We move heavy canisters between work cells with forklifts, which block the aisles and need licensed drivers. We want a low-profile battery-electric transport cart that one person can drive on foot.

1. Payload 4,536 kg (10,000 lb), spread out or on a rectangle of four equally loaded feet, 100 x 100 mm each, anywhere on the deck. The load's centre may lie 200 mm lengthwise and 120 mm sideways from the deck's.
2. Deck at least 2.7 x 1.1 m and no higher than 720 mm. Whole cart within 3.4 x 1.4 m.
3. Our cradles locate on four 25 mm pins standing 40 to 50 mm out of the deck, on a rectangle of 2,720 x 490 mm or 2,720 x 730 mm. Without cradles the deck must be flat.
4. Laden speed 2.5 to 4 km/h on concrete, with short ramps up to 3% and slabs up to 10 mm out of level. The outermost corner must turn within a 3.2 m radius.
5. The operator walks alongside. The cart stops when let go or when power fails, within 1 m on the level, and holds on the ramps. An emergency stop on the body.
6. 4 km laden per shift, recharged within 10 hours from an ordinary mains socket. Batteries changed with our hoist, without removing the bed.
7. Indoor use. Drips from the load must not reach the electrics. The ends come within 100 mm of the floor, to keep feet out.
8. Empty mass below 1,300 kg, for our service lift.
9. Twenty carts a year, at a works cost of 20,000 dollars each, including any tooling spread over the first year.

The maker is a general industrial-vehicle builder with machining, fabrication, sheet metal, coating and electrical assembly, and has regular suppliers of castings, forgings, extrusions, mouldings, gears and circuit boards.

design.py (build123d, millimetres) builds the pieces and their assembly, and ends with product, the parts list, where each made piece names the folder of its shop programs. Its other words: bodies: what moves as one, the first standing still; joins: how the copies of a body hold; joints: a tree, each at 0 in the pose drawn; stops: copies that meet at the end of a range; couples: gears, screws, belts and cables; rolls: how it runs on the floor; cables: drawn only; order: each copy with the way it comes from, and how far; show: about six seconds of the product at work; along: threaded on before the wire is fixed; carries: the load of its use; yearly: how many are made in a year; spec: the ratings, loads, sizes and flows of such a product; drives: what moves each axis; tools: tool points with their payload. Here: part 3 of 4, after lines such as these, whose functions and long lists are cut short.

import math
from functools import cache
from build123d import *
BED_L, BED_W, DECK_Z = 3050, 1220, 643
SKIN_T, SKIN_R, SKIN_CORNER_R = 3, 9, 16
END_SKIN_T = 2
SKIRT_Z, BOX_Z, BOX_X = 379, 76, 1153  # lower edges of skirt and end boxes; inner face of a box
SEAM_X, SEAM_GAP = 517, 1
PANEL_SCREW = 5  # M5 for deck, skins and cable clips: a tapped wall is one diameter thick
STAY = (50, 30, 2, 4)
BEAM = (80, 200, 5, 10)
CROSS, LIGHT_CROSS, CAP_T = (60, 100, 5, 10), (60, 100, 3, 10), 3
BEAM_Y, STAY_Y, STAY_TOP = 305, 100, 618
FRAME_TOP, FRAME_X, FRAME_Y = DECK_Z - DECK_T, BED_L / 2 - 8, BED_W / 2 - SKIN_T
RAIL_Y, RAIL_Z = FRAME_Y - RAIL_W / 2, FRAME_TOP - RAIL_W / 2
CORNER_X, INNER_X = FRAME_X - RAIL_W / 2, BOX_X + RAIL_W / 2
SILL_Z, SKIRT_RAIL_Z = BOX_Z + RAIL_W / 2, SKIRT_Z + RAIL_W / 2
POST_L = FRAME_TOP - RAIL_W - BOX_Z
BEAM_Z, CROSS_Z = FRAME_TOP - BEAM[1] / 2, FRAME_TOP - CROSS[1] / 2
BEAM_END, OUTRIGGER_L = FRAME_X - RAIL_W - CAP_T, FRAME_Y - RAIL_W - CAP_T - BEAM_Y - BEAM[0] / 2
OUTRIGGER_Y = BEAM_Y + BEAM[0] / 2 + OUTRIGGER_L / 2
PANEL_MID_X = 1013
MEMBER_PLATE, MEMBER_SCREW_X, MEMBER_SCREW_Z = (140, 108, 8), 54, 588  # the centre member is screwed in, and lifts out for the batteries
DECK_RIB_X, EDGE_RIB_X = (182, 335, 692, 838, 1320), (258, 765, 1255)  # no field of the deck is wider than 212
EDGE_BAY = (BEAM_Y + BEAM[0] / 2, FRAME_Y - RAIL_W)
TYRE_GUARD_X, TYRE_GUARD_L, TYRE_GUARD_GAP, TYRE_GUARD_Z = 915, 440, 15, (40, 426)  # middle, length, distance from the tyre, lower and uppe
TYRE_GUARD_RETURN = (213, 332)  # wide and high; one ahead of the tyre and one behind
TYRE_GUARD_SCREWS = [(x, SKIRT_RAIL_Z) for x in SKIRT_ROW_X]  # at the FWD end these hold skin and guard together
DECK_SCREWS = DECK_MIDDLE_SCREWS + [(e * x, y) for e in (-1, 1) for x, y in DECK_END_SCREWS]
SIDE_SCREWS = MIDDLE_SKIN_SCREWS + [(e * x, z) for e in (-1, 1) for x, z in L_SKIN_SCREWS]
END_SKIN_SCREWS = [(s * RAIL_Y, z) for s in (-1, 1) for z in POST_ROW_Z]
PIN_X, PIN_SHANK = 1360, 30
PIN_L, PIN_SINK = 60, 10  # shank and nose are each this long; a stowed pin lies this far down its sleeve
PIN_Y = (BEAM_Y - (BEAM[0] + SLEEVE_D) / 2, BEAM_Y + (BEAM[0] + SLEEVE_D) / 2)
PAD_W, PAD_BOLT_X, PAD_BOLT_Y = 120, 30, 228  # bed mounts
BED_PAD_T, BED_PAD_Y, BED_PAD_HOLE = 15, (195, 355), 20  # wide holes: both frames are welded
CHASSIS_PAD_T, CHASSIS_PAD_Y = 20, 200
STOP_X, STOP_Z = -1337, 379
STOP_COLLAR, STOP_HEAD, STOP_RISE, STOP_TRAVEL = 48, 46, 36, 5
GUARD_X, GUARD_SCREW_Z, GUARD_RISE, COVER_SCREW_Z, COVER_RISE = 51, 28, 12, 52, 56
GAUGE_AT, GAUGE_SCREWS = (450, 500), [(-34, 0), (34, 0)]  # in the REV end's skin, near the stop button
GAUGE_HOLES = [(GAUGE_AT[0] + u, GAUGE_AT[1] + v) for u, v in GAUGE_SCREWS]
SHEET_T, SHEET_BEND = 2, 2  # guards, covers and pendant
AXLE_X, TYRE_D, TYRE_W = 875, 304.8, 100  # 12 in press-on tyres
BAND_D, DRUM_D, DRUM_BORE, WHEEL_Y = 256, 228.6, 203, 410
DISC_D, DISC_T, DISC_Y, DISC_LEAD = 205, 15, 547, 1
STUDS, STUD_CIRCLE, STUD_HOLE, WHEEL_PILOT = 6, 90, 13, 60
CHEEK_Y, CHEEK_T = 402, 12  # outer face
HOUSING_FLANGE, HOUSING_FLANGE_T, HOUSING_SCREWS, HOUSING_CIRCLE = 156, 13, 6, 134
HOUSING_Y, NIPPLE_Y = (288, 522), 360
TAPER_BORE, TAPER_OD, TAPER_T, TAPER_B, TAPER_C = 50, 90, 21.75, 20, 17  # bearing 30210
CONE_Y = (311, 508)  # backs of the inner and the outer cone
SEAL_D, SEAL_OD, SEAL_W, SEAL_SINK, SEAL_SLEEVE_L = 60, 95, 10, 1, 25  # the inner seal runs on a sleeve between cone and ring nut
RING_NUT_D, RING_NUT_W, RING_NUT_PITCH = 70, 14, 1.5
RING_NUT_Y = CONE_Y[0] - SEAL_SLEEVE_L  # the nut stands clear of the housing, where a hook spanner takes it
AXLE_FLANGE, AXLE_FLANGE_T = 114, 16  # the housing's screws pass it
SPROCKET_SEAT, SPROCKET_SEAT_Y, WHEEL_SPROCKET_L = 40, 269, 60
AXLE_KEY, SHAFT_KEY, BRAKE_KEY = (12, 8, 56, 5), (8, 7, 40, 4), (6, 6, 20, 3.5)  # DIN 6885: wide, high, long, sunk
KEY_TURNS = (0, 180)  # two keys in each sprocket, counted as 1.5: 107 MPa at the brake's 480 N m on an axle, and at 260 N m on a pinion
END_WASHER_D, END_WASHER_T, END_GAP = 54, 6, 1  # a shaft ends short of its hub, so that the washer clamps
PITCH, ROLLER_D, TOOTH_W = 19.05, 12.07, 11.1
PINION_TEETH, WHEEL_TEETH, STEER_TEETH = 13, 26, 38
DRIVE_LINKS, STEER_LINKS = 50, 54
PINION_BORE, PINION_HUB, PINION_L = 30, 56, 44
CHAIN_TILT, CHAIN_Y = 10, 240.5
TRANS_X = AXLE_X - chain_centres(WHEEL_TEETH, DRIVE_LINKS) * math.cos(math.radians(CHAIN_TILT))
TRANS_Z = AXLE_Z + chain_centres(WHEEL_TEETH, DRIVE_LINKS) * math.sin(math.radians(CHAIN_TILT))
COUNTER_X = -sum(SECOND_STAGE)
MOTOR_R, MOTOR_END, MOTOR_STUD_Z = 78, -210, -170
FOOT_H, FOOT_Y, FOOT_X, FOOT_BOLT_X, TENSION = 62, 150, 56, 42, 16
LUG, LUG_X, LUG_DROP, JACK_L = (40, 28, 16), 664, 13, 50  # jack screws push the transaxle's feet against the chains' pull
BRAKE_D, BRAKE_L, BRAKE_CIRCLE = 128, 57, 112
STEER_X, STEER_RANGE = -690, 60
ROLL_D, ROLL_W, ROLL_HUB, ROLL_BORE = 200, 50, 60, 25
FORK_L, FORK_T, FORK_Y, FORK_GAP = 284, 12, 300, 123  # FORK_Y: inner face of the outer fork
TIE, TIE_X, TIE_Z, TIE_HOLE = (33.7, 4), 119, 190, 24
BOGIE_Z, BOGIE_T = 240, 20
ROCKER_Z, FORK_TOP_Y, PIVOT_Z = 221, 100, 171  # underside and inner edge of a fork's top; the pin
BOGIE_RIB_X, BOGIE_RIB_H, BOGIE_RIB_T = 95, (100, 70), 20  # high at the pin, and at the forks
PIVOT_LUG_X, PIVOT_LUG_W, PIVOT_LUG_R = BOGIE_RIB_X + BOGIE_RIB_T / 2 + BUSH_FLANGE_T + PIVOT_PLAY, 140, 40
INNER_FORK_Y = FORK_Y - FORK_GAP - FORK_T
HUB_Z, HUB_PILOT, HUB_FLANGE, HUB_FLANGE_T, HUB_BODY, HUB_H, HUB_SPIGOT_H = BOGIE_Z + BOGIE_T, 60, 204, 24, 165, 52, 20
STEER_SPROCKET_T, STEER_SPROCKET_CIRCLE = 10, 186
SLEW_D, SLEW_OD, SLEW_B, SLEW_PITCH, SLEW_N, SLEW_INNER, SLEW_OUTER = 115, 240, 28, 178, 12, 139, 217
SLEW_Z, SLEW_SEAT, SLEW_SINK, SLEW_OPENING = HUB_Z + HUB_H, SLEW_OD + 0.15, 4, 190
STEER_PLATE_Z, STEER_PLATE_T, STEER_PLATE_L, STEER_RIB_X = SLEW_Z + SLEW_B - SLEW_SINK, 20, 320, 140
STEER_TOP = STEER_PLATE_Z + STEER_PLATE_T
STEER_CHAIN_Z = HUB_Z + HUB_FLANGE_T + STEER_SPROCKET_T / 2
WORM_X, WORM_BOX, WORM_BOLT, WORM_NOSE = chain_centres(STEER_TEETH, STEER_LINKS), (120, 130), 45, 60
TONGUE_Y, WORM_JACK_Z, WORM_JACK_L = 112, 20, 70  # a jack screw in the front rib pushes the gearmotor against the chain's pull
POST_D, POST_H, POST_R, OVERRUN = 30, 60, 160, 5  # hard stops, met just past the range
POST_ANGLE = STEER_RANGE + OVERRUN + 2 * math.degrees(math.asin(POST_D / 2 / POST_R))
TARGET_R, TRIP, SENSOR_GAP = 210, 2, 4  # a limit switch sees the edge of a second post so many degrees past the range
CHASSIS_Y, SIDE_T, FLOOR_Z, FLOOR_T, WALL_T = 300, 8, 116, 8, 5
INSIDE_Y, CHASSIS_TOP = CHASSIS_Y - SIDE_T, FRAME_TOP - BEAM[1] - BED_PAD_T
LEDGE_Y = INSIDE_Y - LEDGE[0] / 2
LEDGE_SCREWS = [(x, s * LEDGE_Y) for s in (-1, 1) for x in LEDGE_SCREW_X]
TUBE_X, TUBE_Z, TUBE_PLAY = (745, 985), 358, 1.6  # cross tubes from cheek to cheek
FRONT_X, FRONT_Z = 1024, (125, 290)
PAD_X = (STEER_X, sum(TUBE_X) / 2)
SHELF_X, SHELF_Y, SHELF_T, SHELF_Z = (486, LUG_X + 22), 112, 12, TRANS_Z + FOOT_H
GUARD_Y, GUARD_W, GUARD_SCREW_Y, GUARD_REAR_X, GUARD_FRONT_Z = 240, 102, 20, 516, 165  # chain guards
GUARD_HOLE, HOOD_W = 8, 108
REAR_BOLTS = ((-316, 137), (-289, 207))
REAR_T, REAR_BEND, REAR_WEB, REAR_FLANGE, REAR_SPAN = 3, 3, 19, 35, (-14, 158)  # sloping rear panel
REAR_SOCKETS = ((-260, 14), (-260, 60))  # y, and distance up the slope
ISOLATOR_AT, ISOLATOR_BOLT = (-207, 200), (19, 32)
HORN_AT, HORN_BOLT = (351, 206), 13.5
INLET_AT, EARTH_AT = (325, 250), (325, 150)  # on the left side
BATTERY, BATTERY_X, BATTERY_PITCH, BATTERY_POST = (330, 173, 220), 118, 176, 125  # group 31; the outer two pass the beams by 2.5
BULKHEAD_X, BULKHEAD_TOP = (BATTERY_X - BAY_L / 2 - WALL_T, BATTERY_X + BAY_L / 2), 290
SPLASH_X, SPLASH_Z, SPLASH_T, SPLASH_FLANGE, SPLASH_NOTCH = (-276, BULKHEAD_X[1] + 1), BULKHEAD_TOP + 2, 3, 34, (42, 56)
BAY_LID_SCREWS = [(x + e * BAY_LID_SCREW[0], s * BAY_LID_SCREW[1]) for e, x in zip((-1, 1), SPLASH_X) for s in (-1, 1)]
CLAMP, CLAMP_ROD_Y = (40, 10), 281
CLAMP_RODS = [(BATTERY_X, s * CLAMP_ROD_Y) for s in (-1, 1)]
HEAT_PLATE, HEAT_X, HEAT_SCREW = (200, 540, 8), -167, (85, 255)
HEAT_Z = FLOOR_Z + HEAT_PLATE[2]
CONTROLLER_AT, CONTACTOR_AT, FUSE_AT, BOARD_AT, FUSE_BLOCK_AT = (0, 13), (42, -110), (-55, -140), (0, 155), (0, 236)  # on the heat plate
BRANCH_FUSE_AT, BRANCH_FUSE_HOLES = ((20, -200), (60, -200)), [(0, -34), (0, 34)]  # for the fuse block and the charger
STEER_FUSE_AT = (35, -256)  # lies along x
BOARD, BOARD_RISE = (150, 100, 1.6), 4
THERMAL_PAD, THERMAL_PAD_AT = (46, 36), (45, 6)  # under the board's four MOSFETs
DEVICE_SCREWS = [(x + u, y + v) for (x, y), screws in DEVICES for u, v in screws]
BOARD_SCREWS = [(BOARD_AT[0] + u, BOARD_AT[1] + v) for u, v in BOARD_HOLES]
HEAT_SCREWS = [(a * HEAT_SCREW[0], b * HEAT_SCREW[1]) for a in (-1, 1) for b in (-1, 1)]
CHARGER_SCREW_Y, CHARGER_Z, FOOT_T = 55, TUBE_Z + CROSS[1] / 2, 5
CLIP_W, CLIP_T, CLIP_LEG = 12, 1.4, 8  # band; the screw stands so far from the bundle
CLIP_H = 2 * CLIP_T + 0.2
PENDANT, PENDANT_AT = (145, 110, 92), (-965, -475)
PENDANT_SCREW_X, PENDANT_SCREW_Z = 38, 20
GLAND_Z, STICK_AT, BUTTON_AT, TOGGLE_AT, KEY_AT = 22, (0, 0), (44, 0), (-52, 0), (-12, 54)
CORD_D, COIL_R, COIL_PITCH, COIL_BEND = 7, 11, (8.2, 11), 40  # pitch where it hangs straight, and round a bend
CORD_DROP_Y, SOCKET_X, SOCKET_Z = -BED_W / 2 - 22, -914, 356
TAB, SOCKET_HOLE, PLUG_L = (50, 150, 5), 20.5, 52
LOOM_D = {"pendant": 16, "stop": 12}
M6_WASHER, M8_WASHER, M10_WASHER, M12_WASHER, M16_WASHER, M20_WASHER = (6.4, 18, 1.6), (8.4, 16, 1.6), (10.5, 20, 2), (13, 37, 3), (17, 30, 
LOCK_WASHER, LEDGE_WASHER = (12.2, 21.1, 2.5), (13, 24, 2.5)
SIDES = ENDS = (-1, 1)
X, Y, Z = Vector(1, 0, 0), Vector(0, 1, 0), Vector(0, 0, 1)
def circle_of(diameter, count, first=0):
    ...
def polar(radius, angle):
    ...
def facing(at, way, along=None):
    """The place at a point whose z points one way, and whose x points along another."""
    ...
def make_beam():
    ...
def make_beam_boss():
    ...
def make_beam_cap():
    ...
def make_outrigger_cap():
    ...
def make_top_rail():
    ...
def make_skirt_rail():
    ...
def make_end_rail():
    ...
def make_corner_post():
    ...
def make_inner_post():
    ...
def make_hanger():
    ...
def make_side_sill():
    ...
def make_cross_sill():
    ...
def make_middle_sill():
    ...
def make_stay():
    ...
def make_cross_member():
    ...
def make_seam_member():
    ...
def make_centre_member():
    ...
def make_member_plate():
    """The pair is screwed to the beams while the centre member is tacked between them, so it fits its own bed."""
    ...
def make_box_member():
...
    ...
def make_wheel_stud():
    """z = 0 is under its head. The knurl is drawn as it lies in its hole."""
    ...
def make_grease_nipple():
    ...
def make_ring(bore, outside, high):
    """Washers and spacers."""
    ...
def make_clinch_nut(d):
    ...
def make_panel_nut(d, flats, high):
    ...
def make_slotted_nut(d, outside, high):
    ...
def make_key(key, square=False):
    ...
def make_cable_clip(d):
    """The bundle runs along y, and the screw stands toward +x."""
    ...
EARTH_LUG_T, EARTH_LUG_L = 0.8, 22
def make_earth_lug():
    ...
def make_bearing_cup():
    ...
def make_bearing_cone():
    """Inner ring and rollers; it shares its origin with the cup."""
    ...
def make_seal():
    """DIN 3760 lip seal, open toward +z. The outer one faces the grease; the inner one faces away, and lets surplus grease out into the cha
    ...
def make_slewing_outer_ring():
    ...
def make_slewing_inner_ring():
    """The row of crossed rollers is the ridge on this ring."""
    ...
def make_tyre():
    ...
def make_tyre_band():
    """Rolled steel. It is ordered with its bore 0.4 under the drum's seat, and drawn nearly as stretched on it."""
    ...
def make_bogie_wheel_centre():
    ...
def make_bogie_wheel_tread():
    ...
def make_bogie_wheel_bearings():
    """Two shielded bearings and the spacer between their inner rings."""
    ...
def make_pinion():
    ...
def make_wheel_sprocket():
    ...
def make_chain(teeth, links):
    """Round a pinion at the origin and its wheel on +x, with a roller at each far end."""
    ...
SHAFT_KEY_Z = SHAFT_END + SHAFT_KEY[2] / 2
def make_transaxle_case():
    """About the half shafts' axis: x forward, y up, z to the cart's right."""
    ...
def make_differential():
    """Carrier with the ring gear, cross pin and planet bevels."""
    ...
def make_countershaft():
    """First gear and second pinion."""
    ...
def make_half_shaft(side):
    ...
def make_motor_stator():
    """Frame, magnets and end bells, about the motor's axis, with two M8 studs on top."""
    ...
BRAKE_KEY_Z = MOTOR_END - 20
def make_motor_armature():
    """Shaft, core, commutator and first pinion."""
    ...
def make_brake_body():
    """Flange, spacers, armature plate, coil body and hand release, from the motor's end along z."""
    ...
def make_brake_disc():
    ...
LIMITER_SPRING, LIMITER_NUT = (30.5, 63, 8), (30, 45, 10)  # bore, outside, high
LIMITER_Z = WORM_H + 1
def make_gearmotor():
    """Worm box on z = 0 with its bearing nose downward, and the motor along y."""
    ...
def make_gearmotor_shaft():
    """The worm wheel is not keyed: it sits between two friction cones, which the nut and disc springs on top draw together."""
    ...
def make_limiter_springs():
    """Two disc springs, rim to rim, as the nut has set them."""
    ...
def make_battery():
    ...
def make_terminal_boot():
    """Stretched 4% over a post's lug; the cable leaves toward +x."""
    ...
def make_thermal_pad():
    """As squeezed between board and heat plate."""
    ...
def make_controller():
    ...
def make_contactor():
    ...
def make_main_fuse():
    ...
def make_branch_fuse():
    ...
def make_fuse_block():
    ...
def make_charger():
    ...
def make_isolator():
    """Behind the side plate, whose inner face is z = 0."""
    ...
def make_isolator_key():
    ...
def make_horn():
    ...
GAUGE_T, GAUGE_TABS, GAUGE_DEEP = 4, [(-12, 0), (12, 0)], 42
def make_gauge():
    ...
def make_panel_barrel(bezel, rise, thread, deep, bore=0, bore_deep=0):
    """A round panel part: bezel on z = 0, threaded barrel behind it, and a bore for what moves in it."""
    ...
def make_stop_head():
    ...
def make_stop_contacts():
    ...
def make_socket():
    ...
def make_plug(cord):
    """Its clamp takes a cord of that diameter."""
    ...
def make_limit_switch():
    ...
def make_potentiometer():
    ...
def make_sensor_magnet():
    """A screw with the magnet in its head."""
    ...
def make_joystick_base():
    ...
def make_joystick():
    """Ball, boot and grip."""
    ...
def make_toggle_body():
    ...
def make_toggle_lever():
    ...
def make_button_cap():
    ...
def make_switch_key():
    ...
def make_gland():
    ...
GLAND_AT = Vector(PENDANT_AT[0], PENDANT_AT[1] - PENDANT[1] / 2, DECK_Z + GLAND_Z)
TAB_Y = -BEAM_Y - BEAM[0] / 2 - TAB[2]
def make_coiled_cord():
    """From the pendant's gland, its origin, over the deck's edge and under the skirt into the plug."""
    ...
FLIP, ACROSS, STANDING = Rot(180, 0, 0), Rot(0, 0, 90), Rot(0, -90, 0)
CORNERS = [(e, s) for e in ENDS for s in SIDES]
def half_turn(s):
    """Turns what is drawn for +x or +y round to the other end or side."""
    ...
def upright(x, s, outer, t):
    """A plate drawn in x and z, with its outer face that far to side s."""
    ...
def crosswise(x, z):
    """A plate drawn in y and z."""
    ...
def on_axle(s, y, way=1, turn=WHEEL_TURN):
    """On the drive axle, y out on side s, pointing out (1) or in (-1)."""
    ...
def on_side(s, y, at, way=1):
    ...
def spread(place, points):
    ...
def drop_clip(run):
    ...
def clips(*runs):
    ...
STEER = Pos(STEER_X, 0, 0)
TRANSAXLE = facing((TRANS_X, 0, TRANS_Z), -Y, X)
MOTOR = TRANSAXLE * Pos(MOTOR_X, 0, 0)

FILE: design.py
BRAKE = MOTOR * Pos(0, 0, MOTOR_END) * FLIP
PINIONS = [facing((TRANS_X, s * CHAIN_Y, TRANS_Z), Y * -s, X.rotate(Axis.Y, CHAIN_TILT + 180)) for s in SIDES] + [STEER * Pos(WORM_X, 0, STEER_CHAIN_Z)]
SLOPE = (Vector(REAR_BOLTS[1][0], 0, REAR_BOLTS[1][1]) - Vector(REAR_BOLTS[0][0], 0, REAR_BOLTS[0][1])).normalized()
REARWARD = SLOPE.cross(Y)
REAR = facing((REAR_BOLTS[0][0], 0, REAR_BOLTS[0][1]), REARWARD, SLOPE)
SOCKETS = [REAR * Pos(up, y, REAR_WEB) for y, up in REAR_SOCKETS] + [facing((SOCKET_X, TAB_Y, SOCKET_Z), -Y, X)]
HEAT = Pos(HEAT_X, 0, HEAT_Z)
STOP_PLACES = [on_side(s, BED_W / 2, (STOP_X, STOP_Z)) for s in SIDES]
BEHIND_STOPS = [at * Pos(0, 0, -SKIN_T) * FLIP for at in STOP_PLACES]
REV_END = half_turn(-1) * crosswise(FRAME_X, 0)
GUARD_SCREWS = [(a * GUARD_X, b * GUARD_SCREW_Z) for a in (-1, 1) for b in (-1, 1)]
COVER_SCREWS = [(0, b * COVER_SCREW_Z) for b in (-1, 1)]
BOX = Pos(*PENDANT_AT, DECK_Z)
LID, UNDER_LID = BOX * Pos(0, 0, PENDANT[2]), BOX * Pos(0, 0, PENDANT[2] - SHEET_T)
KEY_SWITCH = BOX * facing((PENDANT[0] / 2, *KEY_AT), X, Z)
POT = STEER * Pos(0, 0, STEER_TOP + SKIN_T)
BOGIE_WHEELS = [STEER * on_side(s, FORK_Y - k * ROLL_HUB, (0, ROLL_D / 2)) for s in SIDES for k in (1, 2)]
TYRES = [on_axle(s, WHEEL_Y + k * TYRE_W) for s in SIDES for k in (0, 1)]
BEARINGS = [at for s in SIDES for at in (on_axle(s, CHEEK_Y + OUTER_CUP), on_axle(s, CHEEK_Y + INNER_CUP, -1))]
GUARD_HOLES = [s * GUARD_Y + k * GUARD_SCREW_Y for s in SIDES for k in (-1, 1)]
MOUNTS = [(x + e * PAD_BOLT_X, s * PAD_BOLT_Y) for x in PAD_X for s in SIDES for e in ENDS]
FEET = [(TRANS_X + e * FOOT_BOLT_X, s * FOOT_Y) for e, s in CORNERS]
BATTERY_TOP = FLOOR_Z + BATTERY[2]
WHEEL_ENDS = [on_axle(s, SPROCKET_SEAT_Y - WHEEL_SPROCKET_L, -1) for s in SIDES]
PINION_ENDS = [at * Pos(0, 0, -TOOTH_W / 2) * FLIP for at in PINIONS]
LOCKED_ENDS = [at * Pos(0, 0, END_WASHER_T) for at in WHEEL_ENDS] + [at * Pos(0, 0, M12_WASHER[2]) for at in PINION_ENDS]
GUARD_FIXINGS = [at for y in GUARD_HOLES for at in (facing((GUARD_REAR_X, y, SHELF_Z - SHEET_T), -Z), facing((FRONT_X + WALL_T, y, GUARD_FRONT_Z), X))]
EARTH = facing((EARTH_AT[0], INSIDE_Y, EARTH_AT[1]), -Y, X)
CLIPS = {13: [*clips("steering", "mains", "charger", "stop"), drop_clip("stop")], 16: [*clips("pendant"), drop_clip("pendant")], 22: clips("motor")}
BOSSES = [on_side(s, BEAM_Y - BEAM[0] / 2, (e * MEMBER_SCREW_X, MEMBER_SCREW_Z), -1) for s in SIDES for e in ENDS]
BATTERIES = [Pos(BATTERY_X, k * BATTERY_PITCH, FLOOR_Z) * half_turn(1 if k else -1) for k in (-1, 0, 1)]
BOOT_TURNS = ((180, 90), (90, -90), (-90, 90))  # where the cable leaves each post
PIVOT = STEER * crosswise(0, PIVOT_Z)
LEDGE_FIXINGS = [at * FLIP for at in spread(STEER * Pos(0, 0, STEER_PLATE_Z), LEDGE_SCREWS)]
WORM_TOP = STEER * Pos(WORM_X, 0, STEER_TOP + LIMITER_Z)

AT = {
    # bed frame
    "Beam": [half_turn(s) * Pos(0, BEAM_Y, BEAM_Z) for s in SIDES],
    "Beam cap": [facing((e * BEAM_END, s * BEAM_Y, BEAM_Z), X * e, Y) for e, s in CORNERS],
    "Top rail": [half_turn(-s) * Pos(0, -RAIL_Y, RAIL_Z) for s in SIDES],
    "Skirt rail": [half_turn(-s) * Pos(0, -RAIL_Y, SKIRT_RAIL_Z) for s in SIDES],
    "End rail": [Pos(e * CORNER_X, 0, RAIL_Z) * ACROSS for e in ENDS],
    "Corner post": [Pos(e * CORNER_X, s * RAIL_Y, BOX_Z + POST_L / 2) * Rot(0, 0, math.degrees(math.atan2(s, e)) + 135) * STANDING for e, s in CORNERS],
    "Inner post": [Pos(e * INNER_X, s * RAIL_Y, BOX_Z + POST_L / 2) * half_turn(-s) * STANDING for e, s in CORNERS],
    "Hanger": [Pos(e * SEAM_X, s * RAIL_Y, (RAIL_Z + SKIRT_RAIL_Z) / 2) * STANDING for e, s in CORNERS],
    "Side sill": [Pos(e * (CORNER_X + INNER_X) / 2, s * RAIL_Y, SILL_Z) for e, s in CORNERS],
    "Cross sill": [Pos(e * x, 0, SILL_Z) * ACROSS for e in ENDS for x in (INNER_X, CORNER_X)],
    "Middle sill": [Pos(e * PIN_X, 0, SILL_Z) * ACROSS for e in ENDS],
    "Stay": [Pos(e * (BOX_X - STAY[1] / 2), s * STAY_Y, (STAY_TOP + BOX_Z) / 2) * STANDING for e, s in CORNERS],
    "Centre member": [Pos(0, 0, CROSS_Z) * ACROSS],
    "Member plate": [upright(0, s, BEAM_Y - BEAM[0] / 2, MEMBER_PLATE[2]) for s in SIDES],
    "Beam boss": BOSSES,
    "Member screw": [at * Pos(0, 0, MEMBER_PLATE[2]) for at in BOSSES],
    "Seam member": [Pos(e * SEAM_X, 0, CROSS_Z) * ACROSS for e in ENDS],
    "Cross member": [Pos(e * PANEL_MID_X, 0, CROSS_Z) * ACROSS for e in ENDS],
    "Box member": [Pos(e * (BOX_X + CROSS[0] / 2), 0, CROSS_Z) * ACROSS for e in ENDS],
    "Centre outrigger": [half_turn(s) * Pos(0, OUTRIGGER_Y, CROSS_Z) * ACROSS for s in SIDES],
    "Outrigger": [Pos(e * x, s * OUTRIGGER_Y, CROSS_Z) * ACROSS for e, s in CORNERS for x in (SEAM_X, PANEL_MID_X)],
    "Outrigger cap": [facing((x, s * (OUTRIGGER_Y + OUTRIGGER_L / 2), CROSS_Z), Y * s, X) for s in SIDES for x in (0, -SEAM_X, -PANEL_MID_X, SEAM_X, PANEL_MID_X)],
    "Pin sleeve": [Pos(e * PIN_X, s * y, FRAME_TOP) for e, s in CORNERS for y in PIN_Y],
    "Bed pad": [Pos(x, s * BED_PAD_Y[0], CHASSIS_TOP) * half_turn(s) for x in PAD_X for s in SIDES],
    "Socket tab": [SOCKETS[2] * Pos(0, 0, -TAB[2])],
    # deck and skins
    "Middle deck": [Pos(0, 0, FRAME_TOP)],
    "End deck": [half_turn(e) * Pos(0, 0, FRAME_TOP) for e in ENDS],
    "Deck rib": [Pos(e * x, 0, FRAME_TOP) for e in ENDS for x in DECK_RIB_X],
    "Edge rib": [Pos(e * x, s * sum(EDGE_BAY) / 2, FRAME_TOP) for e, s in CORNERS for x in EDGE_RIB_X],
    "Middle skin": [upright(0, s, BED_W / 2, SKIN_T) for s in SIDES],
    "Corner skin": [upright(0, s, BED_W / 2, SKIN_T) for s in SIDES],

    "Stop skin": [half_turn(-1) * upright(0, -s, BED_W / 2, SKIN_T) for s in SIDES],
    "End skin": [crosswise(FRAME_X, 0)],
    "Gauge skin": [REV_END],
    "Tyre guard": [Pos(TYRE_GUARD_X, s * BED_W / 2, 0) * half_turn(s) for s in SIDES],
    "Tyre guard return": [Pos(TYRE_GUARD_X + e * (TYRE_GUARD_L - SKIN_T) / 2, s * (BED_W / 2 + TYRE_GUARD_GAP - TYRE_GUARD_RETURN[0] / 2), TYRE_GUARD_Z[0] + TYRE_GUARD_RETURN[1] / 2) for e, s in CORNERS],
    "Tyre guard screw": [on_side(s, BED_W / 2 + SKIN_T, at) for s in SIDES for at in TYRE_GUARD_SCREWS],
    "Deck screw": spread(Pos(0, 0, DECK_Z), DECK_SCREWS),
    "Side screw": [on_side(s, BED_W / 2, at) for s in SIDES for at in SIDE_SCREWS if at not in TYRE_GUARD_SCREWS],
    "End screw": [facing((e * (FRAME_X + END_SKIN_T), y, z), X * e) for e in ENDS for y, z in END_SKIN_SCREWS],
    "Guide pin": [Pos(e * PIN_X, s * PIN_Y[0], FRAME_TOP - PIN_SINK - PIN_L) * FLIP for e, s in CORNERS],
    "Mount washer": spread(Pos(0, 0, CHASSIS_TOP + BED_PAD_T), MOUNTS),
    "Mount bolt": spread(Pos(0, 0, CHASSIS_TOP + BED_PAD_T + M16_WASHER[2]), MOUNTS),
    # stop buttons, one on each side
    "Stop body": STOP_PLACES, "Stop head": STOP_PLACES, "Stop nut": BEHIND_STOPS, "Stop contacts": [stop * Pos(0, 0, -13) for stop in STOP_PLACES],
    "Stop guard": [stop * Pos(e * GUARD_X, 0) * ACROSS for stop in STOP_PLACES for e in ENDS],
    "Stop guard screw": [at for stop in STOP_PLACES for at in spread(stop * Pos(0, 0, SHEET_T), GUARD_SCREWS)],
    "Stop guard nut": [at for behind in BEHIND_STOPS for at in spread(behind, GUARD_SCREWS)],
    "Stop cover": [behind * ACROSS for behind in BEHIND_STOPS],
    "Stop cover nut": [at for behind in BEHIND_STOPS for at in spread(behind * Pos(0, 0, SHEET_T), COVER_SCREWS)],
    "Stop cover screw": [at for stop in STOP_PLACES for at in spread(stop, COVER_SCREWS)],
    # chassis weldment
    "Right side": [upright(0, -1, CHASSIS_Y, SIDE_T)],
    "Left side": [upright(0, 1, CHASSIS_Y, SIDE_T)],
    "Tail ring": [on_axle(s, INSIDE_Y, turn=0) for s in SIDES],
    "Cheek": [upright(0, s, CHEEK_Y, CHEEK_T) for s in SIDES],
    "Cross tube": [Pos(x, 0, TUBE_Z) * ACROSS for x in TUBE_X],
    "Floor": [Pos(0, 0, FLOOR_Z - FLOOR_T)],
    "Bulkhead": [crosswise(x, FLOOR_Z) for x in BULKHEAD_X],
    "Splash wall": [Pos(x, 0, SPLASH_Z) * half_turn(e) for e, x in zip(ENDS, SPLASH_X)],
    "Front plate": [crosswise(FRONT_X, 0)],
    "Shelf": [Pos(0, 0, SHELF_Z + SHELF_T) * FLIP, Pos(0, 0, SHELF_Z)],
    "Jack lug": [crosswise(LUG_X, SHELF_Z) * Pos(s * FOOT_Y, 0) for s in SIDES],
    "Chain hood": [Pos(SHELF_X[1], s * (INSIDE_Y - HOOD_W / 2), SHELF_Z) for s in SIDES],
    "Chassis pad": [Pos(x, s * CHASSIS_PAD_Y, CHASSIS_TOP - CHASSIS_PAD_T) * half_turn(s) for x in PAD_X for s in SIDES],
    "Steering plate": [STEER * Pos(0, 0, STEER_PLATE_Z)],
    "Steering ledge": [STEER * Pos(0, s * LEDGE_Y, STEER_TOP) for s in SIDES],
    "Ledge washer": LEDGE_FIXINGS, "Ledge screw": [at * Pos(0, 0, LEDGE_WASHER[2]) for at in LEDGE_FIXINGS],
    "Steering rib": [crosswise(STEER_X + e * STEER_RIB_X, STEER_TOP) for e in ENDS],
    "Stop post": [STEER * Pos(*polar(POST_R, 180 + s * POST_ANGLE), STEER_PLATE_Z - POST_H) for s in SIDES] + [STEER * Pos(-r, 0, HUB_Z) for r in (POST_R, TARGET_R)],
    # drive axles
    "Axle housing": [on_axle(s, CHEEK_Y, turn=0) for s in SIDES],
    "Housing screw": [at for s in SIDES for at in spread(on_axle(s, CHEEK_Y + HOUSING_FLANGE_T, turn=0), circle_of(HOUSING_CIRCLE, HOUSING_SCREWS))],
    "Bearing cup": BEARINGS, "Bearing cone": BEARINGS,
    "Outer seal": [on_axle(s, HOUSING_Y[1] - SEAL_SINK, -1) for s in SIDES],
    "Inner seal": [on_axle(s, HOUSING_Y[0] + SEAL_SINK + SEAL_W, -1) for s in SIDES],
    "Stub axle": [on_axle(s, CONE_Y[1]) for s in SIDES],
    "Cone spacer": [on_axle(s, CONE_Y[0] + TAPER_B) for s in SIDES],
    "Seal sleeve": [on_axle(s, RING_NUT_Y) for s in SIDES],
    "Ring nut": [on_axle(s, RING_NUT_Y, -1) for s in SIDES],
    "Grease nipple": [on_axle(s, CHEEK_Y, turn=0) * NIPPLE for s in SIDES],
    "Axle key": [on_axle(s, CONE_Y[1]) * Rot(0, 0, turn) * key_place(SPROCKET_SEAT, AXLE_KEY, AXLE_KEY_Z) for s in SIDES for turn in KEY_TURNS],
    "Wheel sprocket": [on_axle(s, CHAIN_Y) for s in SIDES],
    "End washer": WHEEL_ENDS, "Lock washer": LOCKED_ENDS,
    "End bolt": [at * Pos(0, 0, LOCK_WASHER[2]) for at in LOCKED_ENDS],
    "Wheel stud": [at for s in SIDES for at in spread(on_axle(s, DISC_Y - AXLE_FLANGE_T), circle_of(STUD_CIRCLE, STUDS))],
    "Wheel drum": [on_axle(s, WHEEL_Y) for s in SIDES],
    "Wheel disc": [on_axle(s, DISC_Y) for s in SIDES],
    "Tyre": TYRES, "Tyre band": TYRES,
    "Wheel nut": [at for s in SIDES for at in spread(on_axle(s, DISC_Y + DISC_T), circle_of(STUD_CIRCLE, STUDS))],
    # transaxle and chains
    "Transaxle case": [TRANSAXLE], "Differential": [TRANSAXLE], "Countershaft": [TRANSAXLE * Pos(COUNTER_X, 0)],
    "Right half shaft": PINIONS[:1], "Left half shaft": PINIONS[1:2],
    "Motor stator": [MOTOR], "Motor armature": [MOTOR],
    "Brake key": [MOTOR * key_place(20, BRAKE_KEY, BRAKE_KEY_Z)],
    "Brake body": [BRAKE], "Brake disc": [BRAKE],
    "Brake screw": spread(BRAKE * Pos(0, 0, BRAKE_L), circle_of(BRAKE_CIRCLE, 3, -30)),
    "Pinion": PINIONS,
    "Pinion key": [at * Rot(0, 0, turn) * key_place(PINION_BORE, SHAFT_KEY, SHAFT_KEY_Z) for at in PINIONS for turn in KEY_TURNS],
    "Pinion washer": PINION_ENDS,
    "Transaxle washer": spread(Pos(0, 0, SHELF_Z + SHELF_T), FEET),
    "Transaxle bolt": spread(Pos(0, 0, SHELF_Z + SHELF_T + M10_WASHER[2]), FEET),
    "Jack screw": [facing((TRANS_X + FOOT_X + JACK_L, s * FOOT_Y, SHELF_Z - LUG_DROP), X, Z) for s in SIDES],
    "Jack nut": [facing((LUG_X + LUG[2], s * FOOT_Y, SHELF_Z - LUG_DROP), X, Z) for s in SIDES] + [facing((STEER_X + STEER_RIB_X + FORK_T / 2, 0, STEER_TOP + WORM_JACK_Z), X, Z)],
    "Drive chain": [facing((TRANS_X, s * CHAIN_Y, TRANS_Z), -Y, X.rotate(Axis.Y, CHAIN_TILT)) for s in SIDES],
    "Chain guard": [facing((0, s * GUARD_Y, 0), -Y, X) for s in SIDES],
    "Guard wall": [upright(0, s, GUARD_Y - GUARD_W / 2, SHEET_T) for s in SIDES],
    "Chain guard nut": [facing((FRONT_X - SHEET_T, y, GUARD_FRONT_Z), -X) for y in GUARD_HOLES],
    "Guard washer": GUARD_FIXINGS,
    "Guard screw": [at * Pos(0, 0, M6_WASHER[2]) for at in GUARD_FIXINGS],
    # bogie and steering
    "Bogie plate": [STEER * Pos(0, 0, BOGIE_Z)],
    "Outer fork": [upright(STEER_X, s, FORK_Y + FORK_T, FORK_T) for s in SIDES],
    "Inner fork": [upright(STEER_X, s, INNER_FORK_Y + FORK_T, FORK_T) for s in SIDES],
    "Fork tie": [STEER * on_side(s, FORK_Y - FORK_GAP, (e * TIE_X, TIE_Z)) for e, s in CORNERS],
    "Fork top": [STEER * half_turn(s) * Pos(0, 0, ROCKER_Z) for s in SIDES],
    "Bogie rib": [PIVOT * Pos(0, 0, e * BOGIE_RIB_X - BOGIE_RIB_T / 2) for e in ENDS],
    "Pivot bush": [STEER * half_turn(e) * crosswise(BOGIE_RIB_X + BOGIE_RIB_T / 2, PIVOT_Z) for e in ENDS],
    "Rear lug": [PIVOT * Pos(0, 0, -PIVOT_LUG_X - BOGIE_T)], "Front lug": [PIVOT * Pos(0, 0, PIVOT_LUG_X)], "Pivot pin": [PIVOT * Pos(0, 0, PIVOT_LUG_X)],
    "Pivot washer": [PIVOT * Pos(0, 0, PIVOT_LUG_X + BOGIE_T)], "Pivot nut": [PIVOT * Pos(0, 0, PIVOT_LUG_X + BOGIE_T + M20_WASHER[2])],
    "Bogie wheel centre": BOGIE_WHEELS, "Bogie wheel tread": BOGIE_WHEELS, "Bogie wheel bearings": BOGIE_WHEELS,
    "Bogie axle": BOGIE_WHEELS[1::2],
    "Bogie washer": [STEER * on_side(s, FORK_Y + FORK_T, (0, ROLL_D / 2)) for s in SIDES],
    "Bogie nut": [STEER * on_side(s, FORK_Y + FORK_T + M20_WASHER[2], (0, ROLL_D / 2)) for s in SIDES],
    "Turret hub": [STEER * Pos(0, 0, HUB_Z)],
    "Steering sprocket": [STEER * Pos(0, 0, HUB_Z + HUB_FLANGE_T)],
    "Sprocket screw": spread(STEER * Pos(0, 0, HUB_Z + HUB_FLANGE_T + STEER_SPROCKET_T), STEER_SPROCKET_SCREWS),
    "Slewing outer ring": [STEER * Pos(0, 0, SLEW_Z)], "Slewing inner ring": [STEER * Pos(0, 0, SLEW_Z)],
    "Ring screw": spread(STEER * Pos(0, 0, SLEW_Z + 8.6) * FLIP, circle_of(SLEW_OUTER, SLEW_N)),
    "Turret screw": spread(STEER * Pos(0, 0, BOGIE_Z) * FLIP, circle_of(SLEW_INNER, SLEW_N)),
    "Gearmotor": [STEER * Pos(WORM_X, 0, STEER_TOP)], "Gearmotor shaft": PINIONS[2:],
    "Limiter springs": [WORM_TOP], "Limiter nut": [WORM_TOP * Pos(0, 0, LIMITER_SPRING[2])],
    "Gearmotor washer": spread(STEER * Pos(WORM_X, 0, STEER_PLATE_Z) * FLIP, WORM_BOLTS),
    "Gearmotor bolt": spread(STEER * Pos(WORM_X, 0, STEER_PLATE_Z - M8_WASHER[2]) * FLIP, WORM_BOLTS),
    "Steering jack screw": [facing((STEER_X + WORM_X - WORM_BOX[0] / 2 - HEXAGON[10][1], 0, STEER_TOP + WORM_JACK_Z), X, Z)],
    "Steering chain": [PINIONS[2] * half_turn(-1)],
    "Pinion trough": [STEER * Pos(0, 0, STEER_PLATE_Z)],
    "Trough screw": spread(STEER * Pos(0, 0, STEER_PLATE_Z - SHEET_T) * FLIP, TROUGH_SCREWS),
    "Ring cover": [STEER * Pos(0, 0, STEER_TOP)],
    "Ring cover screw": spread(POT, RING_COVER_SCREWS),
    "Potentiometer": [POT], "Sensor magnet": [STEER * Pos(0, 0, HUB_Z + HUB_TOP)], "Potentiometer nut": [POT * Pos(0, 0, -SKIN_T) * FLIP],
    "Limit switch": spread(STEER * Pos(0, 0, HUB_Z + POST_H + SENSOR_GAP), SENSORS),
    "Limit switch nut": spread(STEER * Pos(0, 0, STEER_TOP), SENSORS),
    # electrics
    "Rear panel": [REAR],
    "Rear bolt": [on_side(s, CHASSIS_Y, at) for s in SIDES for at in REAR_BOLTS],
    "Rear washer": [on_side(s, INSIDE_Y, at, -1) for s in SIDES for at in REAR_BOLTS],
    "Rear nut": [on_side(s, INSIDE_Y - M8_WASHER[2] - REAR_T, at, -1) for s in SIDES for at in REAR_BOLTS],
    "Socket": SOCKETS[::2], "Socket nut": [at * Pos(0, 0, -t) * FLIP for at, t in zip(SOCKETS[::2], (REAR_T, TAB[2]))], "Loom plug": SOCKETS[:1], "Plug": SOCKETS[2:],
    "Stop socket": SOCKETS[1:2], "Stop socket nut": [SOCKETS[1] * Pos(0, 0, -REAR_T) * FLIP], "Stop plug": SOCKETS[1:2],
    "Heat plate": [Pos(HEAT_X, 0, FLOOR_Z)],
    "Heat plate screw": spread(HEAT, HEAT_SCREWS),
    "Controller": [HEAT * Pos(*CONTROLLER_AT)], "Contactor": [HEAT * Pos(*CONTACTOR_AT)], "Main fuse": [HEAT * Pos(*FUSE_AT)], "Fuse block": [HEAT * Pos(*FUSE_BLOCK_AT)],
    "Branch fuse": spread(HEAT, BRANCH_FUSE_AT),
    "Steering fuse": [HEAT * Pos(*STEER_FUSE_AT) * ACROSS],
    "Device screw": spread(HEAT * Pos(0, 0, FOOT_T), DEVICE_SCREWS),
    "Board spacer": spread(HEAT, BOARD_SCREWS),
    "Thermal pad": [HEAT * Pos(*BOARD_AT) * Pos(*THERMAL_PAD_AT)],
    "Steering board": [HEAT * Pos(*BOARD_AT, BOARD_RISE)],
    "Board screw": spread(HEAT * Pos(0, 0, BOARD_RISE + BOARD[2]), BOARD_SCREWS),
    "Isolator": [on_side(-1, INSIDE_Y, ISOLATOR_AT)], "Isolator key": [on_side(-1, INSIDE_Y, ISOLATOR_AT)],
    "Isolator bolt": spread(on_side(-1, CHASSIS_Y, ISOLATOR_AT), [(e * ISOLATOR_BOLT[0], ISOLATOR_BOLT[1]) for e in ENDS]),
    "Horn": [on_side(-1, INSIDE_Y, HORN_AT, -1)],
    "Horn bolt": spread(on_side(-1, CHASSIS_Y, HORN_AT), [(e * HORN_BOLT, 0) for e in ENDS]),
    "Gauge": [REV_END * Pos(*GAUGE_AT, END_SKIN_T)], "Gauge screw": spread(REV_END * Pos(0, 0, END_SKIN_T + GAUGE_T), GAUGE_HOLES),
    "Gauge nut": [at * FLIP for at in spread(REV_END, GAUGE_HOLES)],
    "Mains inlet": [on_side(1, CHASSIS_Y, INLET_AT)], "Inlet nut": [on_side(1, INSIDE_Y, INLET_AT, -1)],
    "Earth bolt": [on_side(1, CHASSIS_Y, EARTH_AT)], "Earth nut": [EARTH], "Earth lug": [EARTH * Pos(0, 0, HEXAGON[6][2])], "Earth lock nut": [EARTH * Pos(0, 0, HEXAGON[6][2] + EARTH_LUG_T)],
    "Small clip": CLIPS[13], "Loom clip": CLIPS[16], "Large clip": CLIPS[22],
    "Clip screw": [at * Pos(d / 2 + CLIP_LEG, 0, CLIP_H) for d, places in CLIPS.items() for at in places],
    "Charger": [Pos(PAD_X[1], 0, CHARGER_Z)],
    "Charger screw": [Pos(x, s * CHARGER_SCREW_Y, CHARGER_Z + FOOT_T) for x in TUBE_X for s in SIDES],
    "Battery liner": [Pos(BATTERY_X, 0, FLOOR_Z)],
    "Battery": BATTERIES,
    "Terminal boot": [at * Pos(e * BATTERY_POST, 0, BATTERY[2]) * Rot(0, 0, turn) for at, turns in zip(BATTERIES, BOOT_TURNS) for e, turn in zip(ENDS, turns)],
    "Rod nut": spread(Pos(0, 0, FLOOR_Z), CLAMP_RODS),
    "Clamp rod": [Pos(BATTERY_X, s * CLAMP_ROD_Y, FLOOR_Z - FLOOR_T + 250) for s in SIDES],
    "Battery clamp": [Pos(BATTERY_X, 0, BATTERY_TOP)],
    "Clamp nut": [Pos(BATTERY_X, s * CLAMP_ROD_Y, BATTERY_TOP + CLAMP[1]) for s in SIDES],
    "Bay lid": [Pos(0, 0, CHASSIS_TOP)],
    "Bay lid screw": spread(Pos(0, 0, CHASSIS_TOP + SHEET_T), BAY_LID_SCREWS),
    # pendant
    "Pendant base": [BOX], "Pendant cover": [BOX],
    "Pendant nut": [BOX * on_side(s, PENDANT[1] / 2 - 2 * SHEET_T, (e * PENDANT_SCREW_X, PENDANT_SCREW_Z), -1) for e, s in CORNERS],
    "Pendant screw": [BOX * on_side(s, PENDANT[1] / 2, (e * PENDANT_SCREW_X, PENDANT_SCREW_Z)) for e, s in CORNERS],
    "Joystick base": [LID * Pos(*STICK_AT)], "Joystick": [LID * Pos(*STICK_AT)], "Joystick nut": [UNDER_LID * Pos(*STICK_AT) * FLIP],
    "Horn button": [LID * Pos(*BUTTON_AT)], "Horn button cap": [LID * Pos(*BUTTON_AT)], "Horn button nut": [UNDER_LID * Pos(*BUTTON_AT) * FLIP],
    "Toggle body": [UNDER_LID * Pos(*TOGGLE_AT)], "Toggle lever": [UNDER_LID * Pos(*TOGGLE_AT, 9)], "Toggle nut": [LID * Pos(*TOGGLE_AT)],
    "Key switch": [KEY_SWITCH], "Switch key": [KEY_SWITCH * Pos(0, 0, 3)], "Key switch nut": [KEY_SWITCH * Pos(0, 0, -SHEET_T) * FLIP],
    "Gland": [facing(GLAND_AT, -Y, X)], "Gland nut": [facing(GLAND_AT + Y * SHEET_T, Y, X)],
    "Coiled cord": [Pos(GLAND_AT)],
}

if __name__ == "__main__":
    assembly = Compound(children=[
        *[at * make_beam() for at in AT["Beam"]],  # Beam
        *[at * make_beam_cap() for at in AT["Beam cap"]],  # Beam cap
        *[at * make_top_rail() for at in AT["Top rail"]],  # Top rail
        *[at * make_skirt_rail() for at in AT["Skirt rail"]],  # Skirt rail
        *[at * make_end_rail() for at in AT["End rail"]],  # End rail
        *[at * make_corner_post() for at in AT["Corner post"]],  # Corner post
        *[at * make_inner_post() for at in AT["Inner post"]],  # Inner post
        *[at * make_hanger() for at in AT["Hanger"]],  # Hanger
        *[at * make_side_sill() for at in AT["Side sill"]],  # Side sill
        *[at * make_cross_sill() for at in AT["Cross sill"]],  # Cross sill
        *[at * make_middle_sill() for at in AT["Middle sill"]],  # Middle sill
        *[at * make_stay() for at in AT["Stay"]],  # Stay
        *[at * make_centre_member() for at in AT["Centre member"]],  # Centre member
        *[at * make_member_plate() for at in AT["Member plate"]],  # Member plate
        *[at * make_beam_boss() for at in AT["Beam boss"]],  # Beam boss
        *[at * make_cap_screw(12, 25) for at in AT["Member screw"]],  # Member screw
        *[at * make_seam_member() for at in AT["Seam member"]],  # Seam member
        *[at * make_cross_member() for at in AT["Cross member"]],  # Cross member
        *[at * make_box_member() for at in AT["Box member"]],  # Box member
        *[at * make_centre_outrigger() for at in AT["Centre outrigger"]],  # Centre outrigger
        *[at * make_outrigger() for at in AT["Outrigger"]],  # Outrigger
        *[at * make_outrigger_cap() for at in AT["Outrigger cap"]],  # Outrigger cap
        *[at * make_pin_sleeve() for at in AT["Pin sleeve"]],  # Pin sleeve
        *[at * make_bed_pad() for at in AT["Bed pad"]],  # Bed pad
        *[at * make_socket_tab() for at in AT["Socket tab"]],  # Socket tab
        *[at * make_middle_deck() for at in AT["Middle deck"]],  # Middle deck
        *[at * make_end_deck() for at in AT["End deck"]],  # End deck
        *[at * make_deck_rib() for at in AT["Deck rib"]],  # Deck rib
        *[at * make_edge_rib() for at in AT["Edge rib"]],  # Edge rib
        *[at * make_middle_skin() for at in AT["Middle skin"]],  # Middle skin
        *[at * make_corner_skin() for at in AT["Corner skin"]],  # Corner skin
        *[at * make_stop_skin() for at in AT["Stop skin"]],  # Stop skin
        *[at * make_end_skin() for at in AT["End skin"]],  # End skin
        *[at * make_gauge_skin() for at in AT["Gauge skin"]],  # Gauge skin
        *[at * make_tyre_guard() for at in AT["Tyre guard"]],  # Tyre guard
        *[at * make_tyre_guard_return() for at in AT["Tyre guard return"]],  # Tyre guard return
        *[at * make_button_screw(PANEL_SCREW, 12) for at in AT["Tyre guard screw"]],  # Tyre guard screw
        *[at * make_deck_screw() for at in AT["Deck screw"]],  # Deck screw
        *[at * make_button_screw(PANEL_SCREW, 10) for at in AT["Side screw"]],  # Side screw
        *[at * make_button_screw(PANEL_SCREW, 10) for at in AT["End screw"]],  # End screw
        *[at * make_guide_pin() for at in AT["Guide pin"]],  # Guide pin
        *[at * make_ring(*M16_WASHER) for at in AT["Mount washer"]],  # Mount washer
        *[at * make_bolt(16, 40) for at in AT["Mount bolt"]],  # Mount bolt
        *[at * make_panel_barrel(STOP_COLLAR, 14, 22, 13, 18.2, 12 + STOP_TRAVEL) for at in AT["Stop body"]],  # Stop body
        *[at * make_stop_head() for at in AT["Stop head"]],  # Stop head
        *[at * make_slotted_nut(22, 29, 6) for at in AT["Stop nut"]],  # Stop nut
        *[at * make_stop_contacts() for at in AT["Stop contacts"]],  # Stop contacts
        *[at * make_stop_guard() for at in AT["Stop guard"]],  # Stop guard
        *[at * make_button_screw(4, 12) for at in AT["Stop guard screw"]],  # Stop guard screw
        *[at * make_nyloc(4, 5) for at in AT["Stop guard nut"]],  # Stop guard nut
        *[at * make_stop_cover() for at in AT["Stop cover"]],  # Stop cover
        *[at * make_clinch_nut(5) for at in AT["Stop cover nut"]],  # Stop cover nut
        *[at * make_button_screw(5, 10) for at in AT["Stop cover screw"]],  # Stop cover screw
        *[at * make_right_side() for at in AT["Right side"]],  # Right side
        *[at * make_left_side() for at in AT["Left side"]],  # Left side
        *[at * make_tail_ring() for at in AT["Tail ring"]],  # Tail ring
        *[at * make_cheek() for at in AT["Cheek"]],  # Cheek
        *[at * make_cross_tube() for at in AT["Cross tube"]],  # Cross tube
        *[at * make_floor() for at in AT["Floor"]],  # Floor
        *[at * make_bulkhead() for at in AT["Bulkhead"]],  # Bulkhead
        *[at * make_splash_wall() for at in AT["Splash wall"]],  # Splash wall
        *[at * make_front_plate() for at in AT["Front plate"]],  # Front plate
        *[at * make_shelf() for at in AT["Shelf"]],  # Shelf
        *[at * make_jack_lug() for at in AT["Jack lug"]],  # Jack lug
        *[at * make_chain_hood() for at in AT["Chain hood"]],  # Chain hood
        *[at * make_chassis_pad() for at in AT["Chassis pad"]],  # Chassis pad
        *[at * make_steering_plate() for at in AT["Steering plate"]],  # Steering plate
        *[at * make_steering_ledge() for at in AT["Steering ledge"]],  # Steering ledge
        *[at * make_ring(*LEDGE_WASHER) for at in AT["Ledge washer"]],  # Ledge washer
        *[at * make_cap_screw(12, 40) for at in AT["Ledge screw"]],  # Ledge screw
        *[at * make_steering_rib() for at in AT["Steering rib"]],  # Steering rib
        *[at * make_stop_post() for at in AT["Stop post"]],  # Stop post
        *[at * make_axle_housing() for at in AT["Axle housing"]],  # Axle housing
        *[at * make_cap_screw(12, 25) for at in AT["Housing screw"]],  # Housing screw
        *[at * make_bearing_cup() for at in AT["Bearing cup"]],  # Bearing cup
        *[at * make_bearing_cone() for at in AT["Bearing cone"]],  # Bearing cone
        *[at * make_seal() for at in AT["Outer seal"]],  # Outer seal
        *[at * make_seal() for at in AT["Inner seal"]],  # Inner seal
        *[at * make_stub_axle() for at in AT["Stub axle"]],  # Stub axle
        *[at * make_cone_spacer() for at in AT["Cone spacer"]],  # Cone spacer
        *[at * make_ring(TAPER_BORE, SEAL_D, SEAL_SLEEVE_L) for at in AT["Seal sleeve"]],  # Seal sleeve
        *[at * make_grease_nipple() for at in AT["Grease nipple"]],  # Grease nipple
        *[at * make_slotted_nut(TAPER_BORE, RING_NUT_D, RING_NUT_W) for at in AT["Ring nut"]],  # Ring nut
        *[at * make_key(AXLE_KEY, True) for at in AT["Axle key"]],  # Axle key
        *[at * make_wheel_sprocket() for at in AT["Wheel sprocket"]],  # Wheel sprocket
        *[at * make_end_washer() for at in AT["End washer"]],  # End washer
        *[at * make_ring(*LOCK_WASHER) for at in AT["Lock washer"]],  # Lock washer
        *[at * make_bolt(12, 25) for at in AT["End bolt"]],  # End bolt
        *[at * make_wheel_stud() for at in AT["Wheel stud"]],  # Wheel stud
        *[at * make_wheel_drum() for at in AT["Wheel drum"]],  # Wheel drum
        *[at * make_wheel_disc() for at in AT["Wheel disc"]],  # Wheel disc
        *[at * make_tyre() for at in AT["Tyre"]],  # Tyre
        *[at * make_tyre_band() for at in AT["Tyre band"]],  # Tyre band
        *[at * make_wheel_nut() for at in AT["Wheel nut"]],  # Wheel nut
        *[at * make_transaxle_case() for at in AT["Transaxle case"]],  # Transaxle case
        *[at * make_differential() for at in AT["Differential"]],  # Differential
        *[at * make_countershaft() for at in AT["Countershaft"]],  # Countershaft
        *[at * make_half_shaft(-1) for at in AT["Right half shaft"]],  # Right half shaft
        *[at * make_half_shaft(1) for at in AT["Left half shaft"]],  # Left half shaft

        *[at * make_motor_stator() for at in AT["Motor stator"]],  # Motor stator
        *[at * make_motor_armature() for at in AT["Motor armature"]],  # Motor armature
        *[at * make_key(BRAKE_KEY) for at in AT["Brake key"]],  # Brake key
        *[at * make_brake_body() for at in AT["Brake body"]],  # Brake body
        *[at * make_brake_disc() for at in AT["Brake disc"]],  # Brake disc
        *[at * make_cap_screw(6, 70) for at in AT["Brake screw"]],  # Brake screw
        *[at * make_pinion() for at in AT["Pinion"]],  # Pinion
        *[at * make_key(SHAFT_KEY, True) for at in AT["Pinion key"]],  # Pinion key
        *[at * make_ring(*M12_WASHER) for at in AT["Pinion washer"]],  # Pinion washer
        *[at * make_ring(*M10_WASHER) for at in AT["Transaxle washer"]],  # Transaxle washer
        *[at * make_bolt(10, 30) for at in AT["Transaxle bolt"]],  # Transaxle bolt
        *[at * make_bolt(10, JACK_L) for at in AT["Jack screw"]],  # Jack screw
        *[at * make_nut(10) for at in AT["Jack nut"]],  # Jack nut
        *[at * make_chain(WHEEL_TEETH, DRIVE_LINKS) for at in AT["Drive chain"]],  # Drive chain
        *[at * make_chain_guard() for at in AT["Chain guard"]],  # Chain guard
        *[at * make_guard_wall() for at in AT["Guard wall"]],  # Guard wall
        *[at * make_clinch_nut(6) for at in AT["Chain guard nut"]],  # Chain guard nut
        *[at * make_ring(*M6_WASHER) for at in AT["Guard washer"]],  # Guard washer
        *[at * make_cap_screw(6, 16) for at in AT["Guard screw"]],  # Guard screw
        *[at * make_bogie_plate() for at in AT["Bogie plate"]],  # Bogie plate
        *[at * make_outer_fork() for at in AT["Outer fork"]],  # Outer fork
        *[at * make_inner_fork() for at in AT["Inner fork"]],  # Inner fork
        *[at * make_fork_tie() for at in AT["Fork tie"]],  # Fork tie
        *[at * make_bogie_rib() for at in AT["Bogie rib"]],  # Bogie rib
        *[at * make_fork_top() for at in AT["Fork top"]],  # Fork top
        *[at * make_pivot_bush() for at in AT["Pivot bush"]],  # Pivot bush
        *[at * make_rear_lug() for at in AT["Rear lug"]],  # Rear lug
        *[at * make_front_lug() for at in AT["Front lug"]],  # Front lug
        *[at * make_pivot_pin() for at in AT["Pivot pin"]],  # Pivot pin
        *[at * make_ring(*M20_WASHER) for at in AT["Pivot washer"]],  # Pivot washer
        *[at * make_nyloc(20, 24) for at in AT["Pivot nut"]],  # Pivot nut
        *[at * make_bogie_wheel_centre() for at in AT["Bogie wheel centre"]],  # Bogie wheel centre
        *[at * make_bogie_wheel_tread() for at in AT["Bogie wheel tread"]],  # Bogie wheel tread
        *[at * make_bogie_wheel_bearings() for at in AT["Bogie wheel bearings"]],  # Bogie wheel bearings
        *[at * make_bogie_axle() for at in AT["Bogie axle"]],  # Bogie axle
        *[at * make_ring(*M20_WASHER) for at in AT["Bogie washer"]],  # Bogie washer
        *[at * make_nyloc(20, 24) for at in AT["Bogie nut"]],  # Bogie nut
        *[at * make_turret_hub() for at in AT["Turret hub"]],  # Turret hub
        *[at * make_steering_sprocket() for at in AT["Steering sprocket"]],  # Steering sprocket
        *[at * make_cap_screw(8, 20) for at in AT["Sprocket screw"]],  # Sprocket screw
        *[at * make_slewing_outer_ring() for at in AT["Slewing outer ring"]],  # Slewing outer ring
        *[at * make_slewing_inner_ring() for at in AT["Slewing inner ring"]],  # Slewing inner ring
        *[at * make_cap_screw(8, 35) for at in AT["Ring screw"]],  # Ring screw
        *[at * make_cap_screw(8, 90) for at in AT["Turret screw"]],  # Turret screw
        *[at * make_gearmotor() for at in AT["Gearmotor"]],  # Gearmotor
        *[at * make_gearmotor_shaft() for at in AT["Gearmotor shaft"]],  # Gearmotor shaft
        *[at * make_limiter_springs() for at in AT["Limiter springs"]],  # Limiter springs
        *[at * make_slotted_nut(*LIMITER_NUT) for at in AT["Limiter nut"]],  # Limiter nut
        *[at * make_ring(*M8_WASHER) for at in AT["Gearmotor washer"]],  # Gearmotor washer
        *[at * make_bolt(8, 35) for at in AT["Gearmotor bolt"]],  # Gearmotor bolt
        *[at * make_bolt(10, WORM_JACK_L) for at in AT["Steering jack screw"]],  # Steering jack screw
        *[at * make_chain(STEER_TEETH, STEER_LINKS) for at in AT["Steering chain"]],  # Steering chain
        *[at * make_pinion_trough() for at in AT["Pinion trough"]],  # Pinion trough
        *[at * make_cap_screw(6, 12) for at in AT["Trough screw"]],  # Trough screw
        *[at * make_ring_cover() for at in AT["Ring cover"]],  # Ring cover
        *[at * make_button_screw(6, 12) for at in AT["Ring cover screw"]],  # Ring cover screw
        *[at * make_potentiometer() for at in AT["Potentiometer"]],  # Potentiometer
        *[at * make_sensor_magnet() for at in AT["Sensor magnet"]],  # Sensor magnet
        *[at * make_panel_nut(10, 14, 2.5) for at in AT["Potentiometer nut"]],  # Potentiometer nut
        *[at * make_limit_switch() for at in AT["Limit switch"]],  # Limit switch
        *[at * make_panel_nut(18, 24, 4) for at in AT["Limit switch nut"]],  # Limit switch nut
        *[at * make_rear_panel() for at in AT["Rear panel"]],  # Rear panel
        *[at * make_bolt(8, 25) for at in AT["Rear bolt"]],  # Rear bolt
        *[at * make_ring(*M8_WASHER) for at in AT["Rear washer"]],  # Rear washer
        *[at * make_nyloc(8, 9.2) for at in AT["Rear nut"]],  # Rear nut
        *[at * make_socket() for at in AT["Socket"]],  # Socket
        *[at * make_plug(CORD_D) for at in AT["Plug"]],  # Plug
        *[at * make_panel_nut(20, 24, 4) for at in AT["Socket nut"]],  # Socket nut
        *[at * make_plug(LOOM_D["pendant"]) for at in AT["Loom plug"]],  # Loom plug
        *[at * make_socket() for at in AT["Stop socket"]],  # Stop socket
        *[at * make_panel_nut(20, 24, 4) for at in AT["Stop socket nut"]],  # Stop socket nut
        *[at * make_plug(LOOM_D["stop"]) for at in AT["Stop plug"]],  # Stop plug
        *[at * make_heat_plate() for at in AT["Heat plate"]],  # Heat plate
        *[at * make_cap_screw(6, 16) for at in AT["Heat plate screw"]],  # Heat plate screw
        *[at * make_controller() for at in AT["Controller"]],  # Controller
        *[at * make_contactor() for at in AT["Contactor"]],  # Contactor
        *[at * make_main_fuse() for at in AT["Main fuse"]],  # Main fuse
        *[at * make_branch_fuse() for at in AT["Branch fuse"]],  # Branch fuse
        *[at * make_branch_fuse() for at in AT["Steering fuse"]],  # Steering fuse
        *[at * make_fuse_block() for at in AT["Fuse block"]],  # Fuse block
        *[at * make_cap_screw(5, 12) for at in AT["Device screw"]],  # Device screw
        *[at * make_ring(4.3, 8, BOARD_RISE) for at in AT["Board spacer"]],  # Board spacer
        *[at * make_thermal_pad() for at in AT["Thermal pad"]],  # Thermal pad
        *[at * make_steering_board() for at in AT["Steering board"]],  # Steering board
        *[at * make_cap_screw(4, 12) for at in AT["Board screw"]],  # Board screw
        *[at * make_isolator() for at in AT["Isolator"]],  # Isolator
        *[at * make_isolator_key() for at in AT["Isolator key"]],  # Isolator key
        *[at * make_bolt(6, 20) for at in AT["Isolator bolt"]],  # Isolator bolt
        *[at * make_horn() for at in AT["Horn"]],  # Horn
        *[at * make_bolt(8, 16) for at in AT["Horn bolt"]],  # Horn bolt
        *[at * make_gauge() for at in AT["Gauge"]],  # Gauge
        *[at * make_button_screw(4, 16) for at in AT["Gauge screw"]],  # Gauge screw
        *[at * make_nyloc(4, 5) for at in AT["Gauge nut"]],  # Gauge nut
        *[at * make_panel_barrel(52, 4, 40, 40, 32, 22) for at in AT["Mains inlet"]],  # Mains inlet
        *[at * make_slotted_nut(40, 50, 6) for at in AT["Inlet nut"]],  # Inlet nut
        *[at * make_bolt(6, 25) for at in AT["Earth bolt"]],  # Earth bolt
        *[at * make_nut(6) for at in AT["Earth nut"]],  # Earth nut
        *[at * make_earth_lug() for at in AT["Earth lug"]],  # Earth lug
        *[at * make_nyloc(6, 7) for at in AT["Earth lock nut"]],  # Earth lock nut
        *[at * make_cable_clip(13) for at in AT["Small clip"]],  # Small clip
        *[at * make_cable_clip(16) for at in AT["Loom clip"]],  # Loom clip
        *[at * make_cable_clip(22) for at in AT["Large clip"]],  # Large clip
        *[at * make_button_screw(PANEL_SCREW, 10) for at in AT["Clip screw"]],  # Clip screw
        *[at * make_charger() for at in AT["Charger"]],  # Charger
        *[at * make_cap_screw(PANEL_SCREW, 12) for at in AT["Charger screw"]],  # Charger screw
        *[at * make_battery_liner() for at in AT["Battery liner"]],  # Battery liner
        *[at * make_battery() for at in AT["Battery"]],  # Battery
        *[at * make_terminal_boot() for at in AT["Terminal boot"]],  # Terminal boot
        *[at * make_rod(8, 250) for at in AT["Clamp rod"]],  # Clamp rod
        *[at * make_nut(8) for at in AT["Rod nut"]],  # Rod nut
        *[at * make_battery_clamp() for at in AT["Battery clamp"]],  # Battery clamp
        *[at * make_nyloc(8, 9.2) for at in AT["Clamp nut"]],  # Clamp nut
        *[at * make_bay_lid() for at in AT["Bay lid"]],  # Bay lid
        *[at * make_button_screw(PANEL_SCREW, 10) for at in AT["Bay lid screw"]],  # Bay lid screw
        *[at * make_pendant_base() for at in AT["Pendant base"]],  # Pendant base
        *[at * make_pendant_cover() for at in AT["Pendant cover"]],  # Pendant cover
        *[at * make_clinch_nut(4) for at in AT["Pendant nut"]],  # Pendant nut
        *[at * make_button_screw(4, 8) for at in AT["Pendant screw"]],  # Pendant screw
        *[at * make_joystick_base() for at in AT["Joystick base"]],  # Joystick base
        *[at * make_joystick() for at in AT["Joystick"]],  # Joystick
        *[at * make_slotted_nut(40, 50, 5) for at in AT["Joystick nut"]],  # Joystick nut
        *[at * make_panel_barrel(38, 2, 22, 22, 14.2, 10.5) for at in AT["Horn button"]],  # Horn button
        *[at * make_button_cap() for at in AT["Horn button cap"]],  # Horn button cap
        *[at * make_slotted_nut(22, 28, 4) for at in AT["Horn button nut"]],  # Horn button nut
        *[at * make_toggle_body() for at in AT["Toggle body"]],  # Toggle body
        *[at * make_toggle_lever() for at in AT["Toggle lever"]],  # Toggle lever
        *[at * make_panel_nut(12, 14, 2.5) for at in AT["Toggle nut"]],  # Toggle nut
        *[at * make_panel_barrel(19, 3, 16, 28, 10.1, 10.1) for at in AT["Key switch"]],  # Key switch
        *[at * make_switch_key() for at in AT["Switch key"]],  # Switch key
        *[at * make_panel_nut(16, 19, 3) for at in AT["Key switch nut"]],  # Key switch nut
        *[at * make_gland() for at in AT["Gland"]],  # Gland
        *[at * make_panel_nut(16, 20, 4) for at in AT["Gland nut"]],  # Gland nut
        *[at * make_coiled_cord() for at in AT["Coiled cord"]],  # Coiled cord
    ])


# ================================================================ product
YELLOW, BLACK = "#e0cc24 paint", "#17181b paint"
S235, S355, CRMO = "mild steel S235", "structural steel S355", "alloy steel 42CrMo4"
TRANSAXLE_UNIT = "differential transaxle gearbox 26:1 with 36 V 2.2 kW 2900 rpm DC motor"
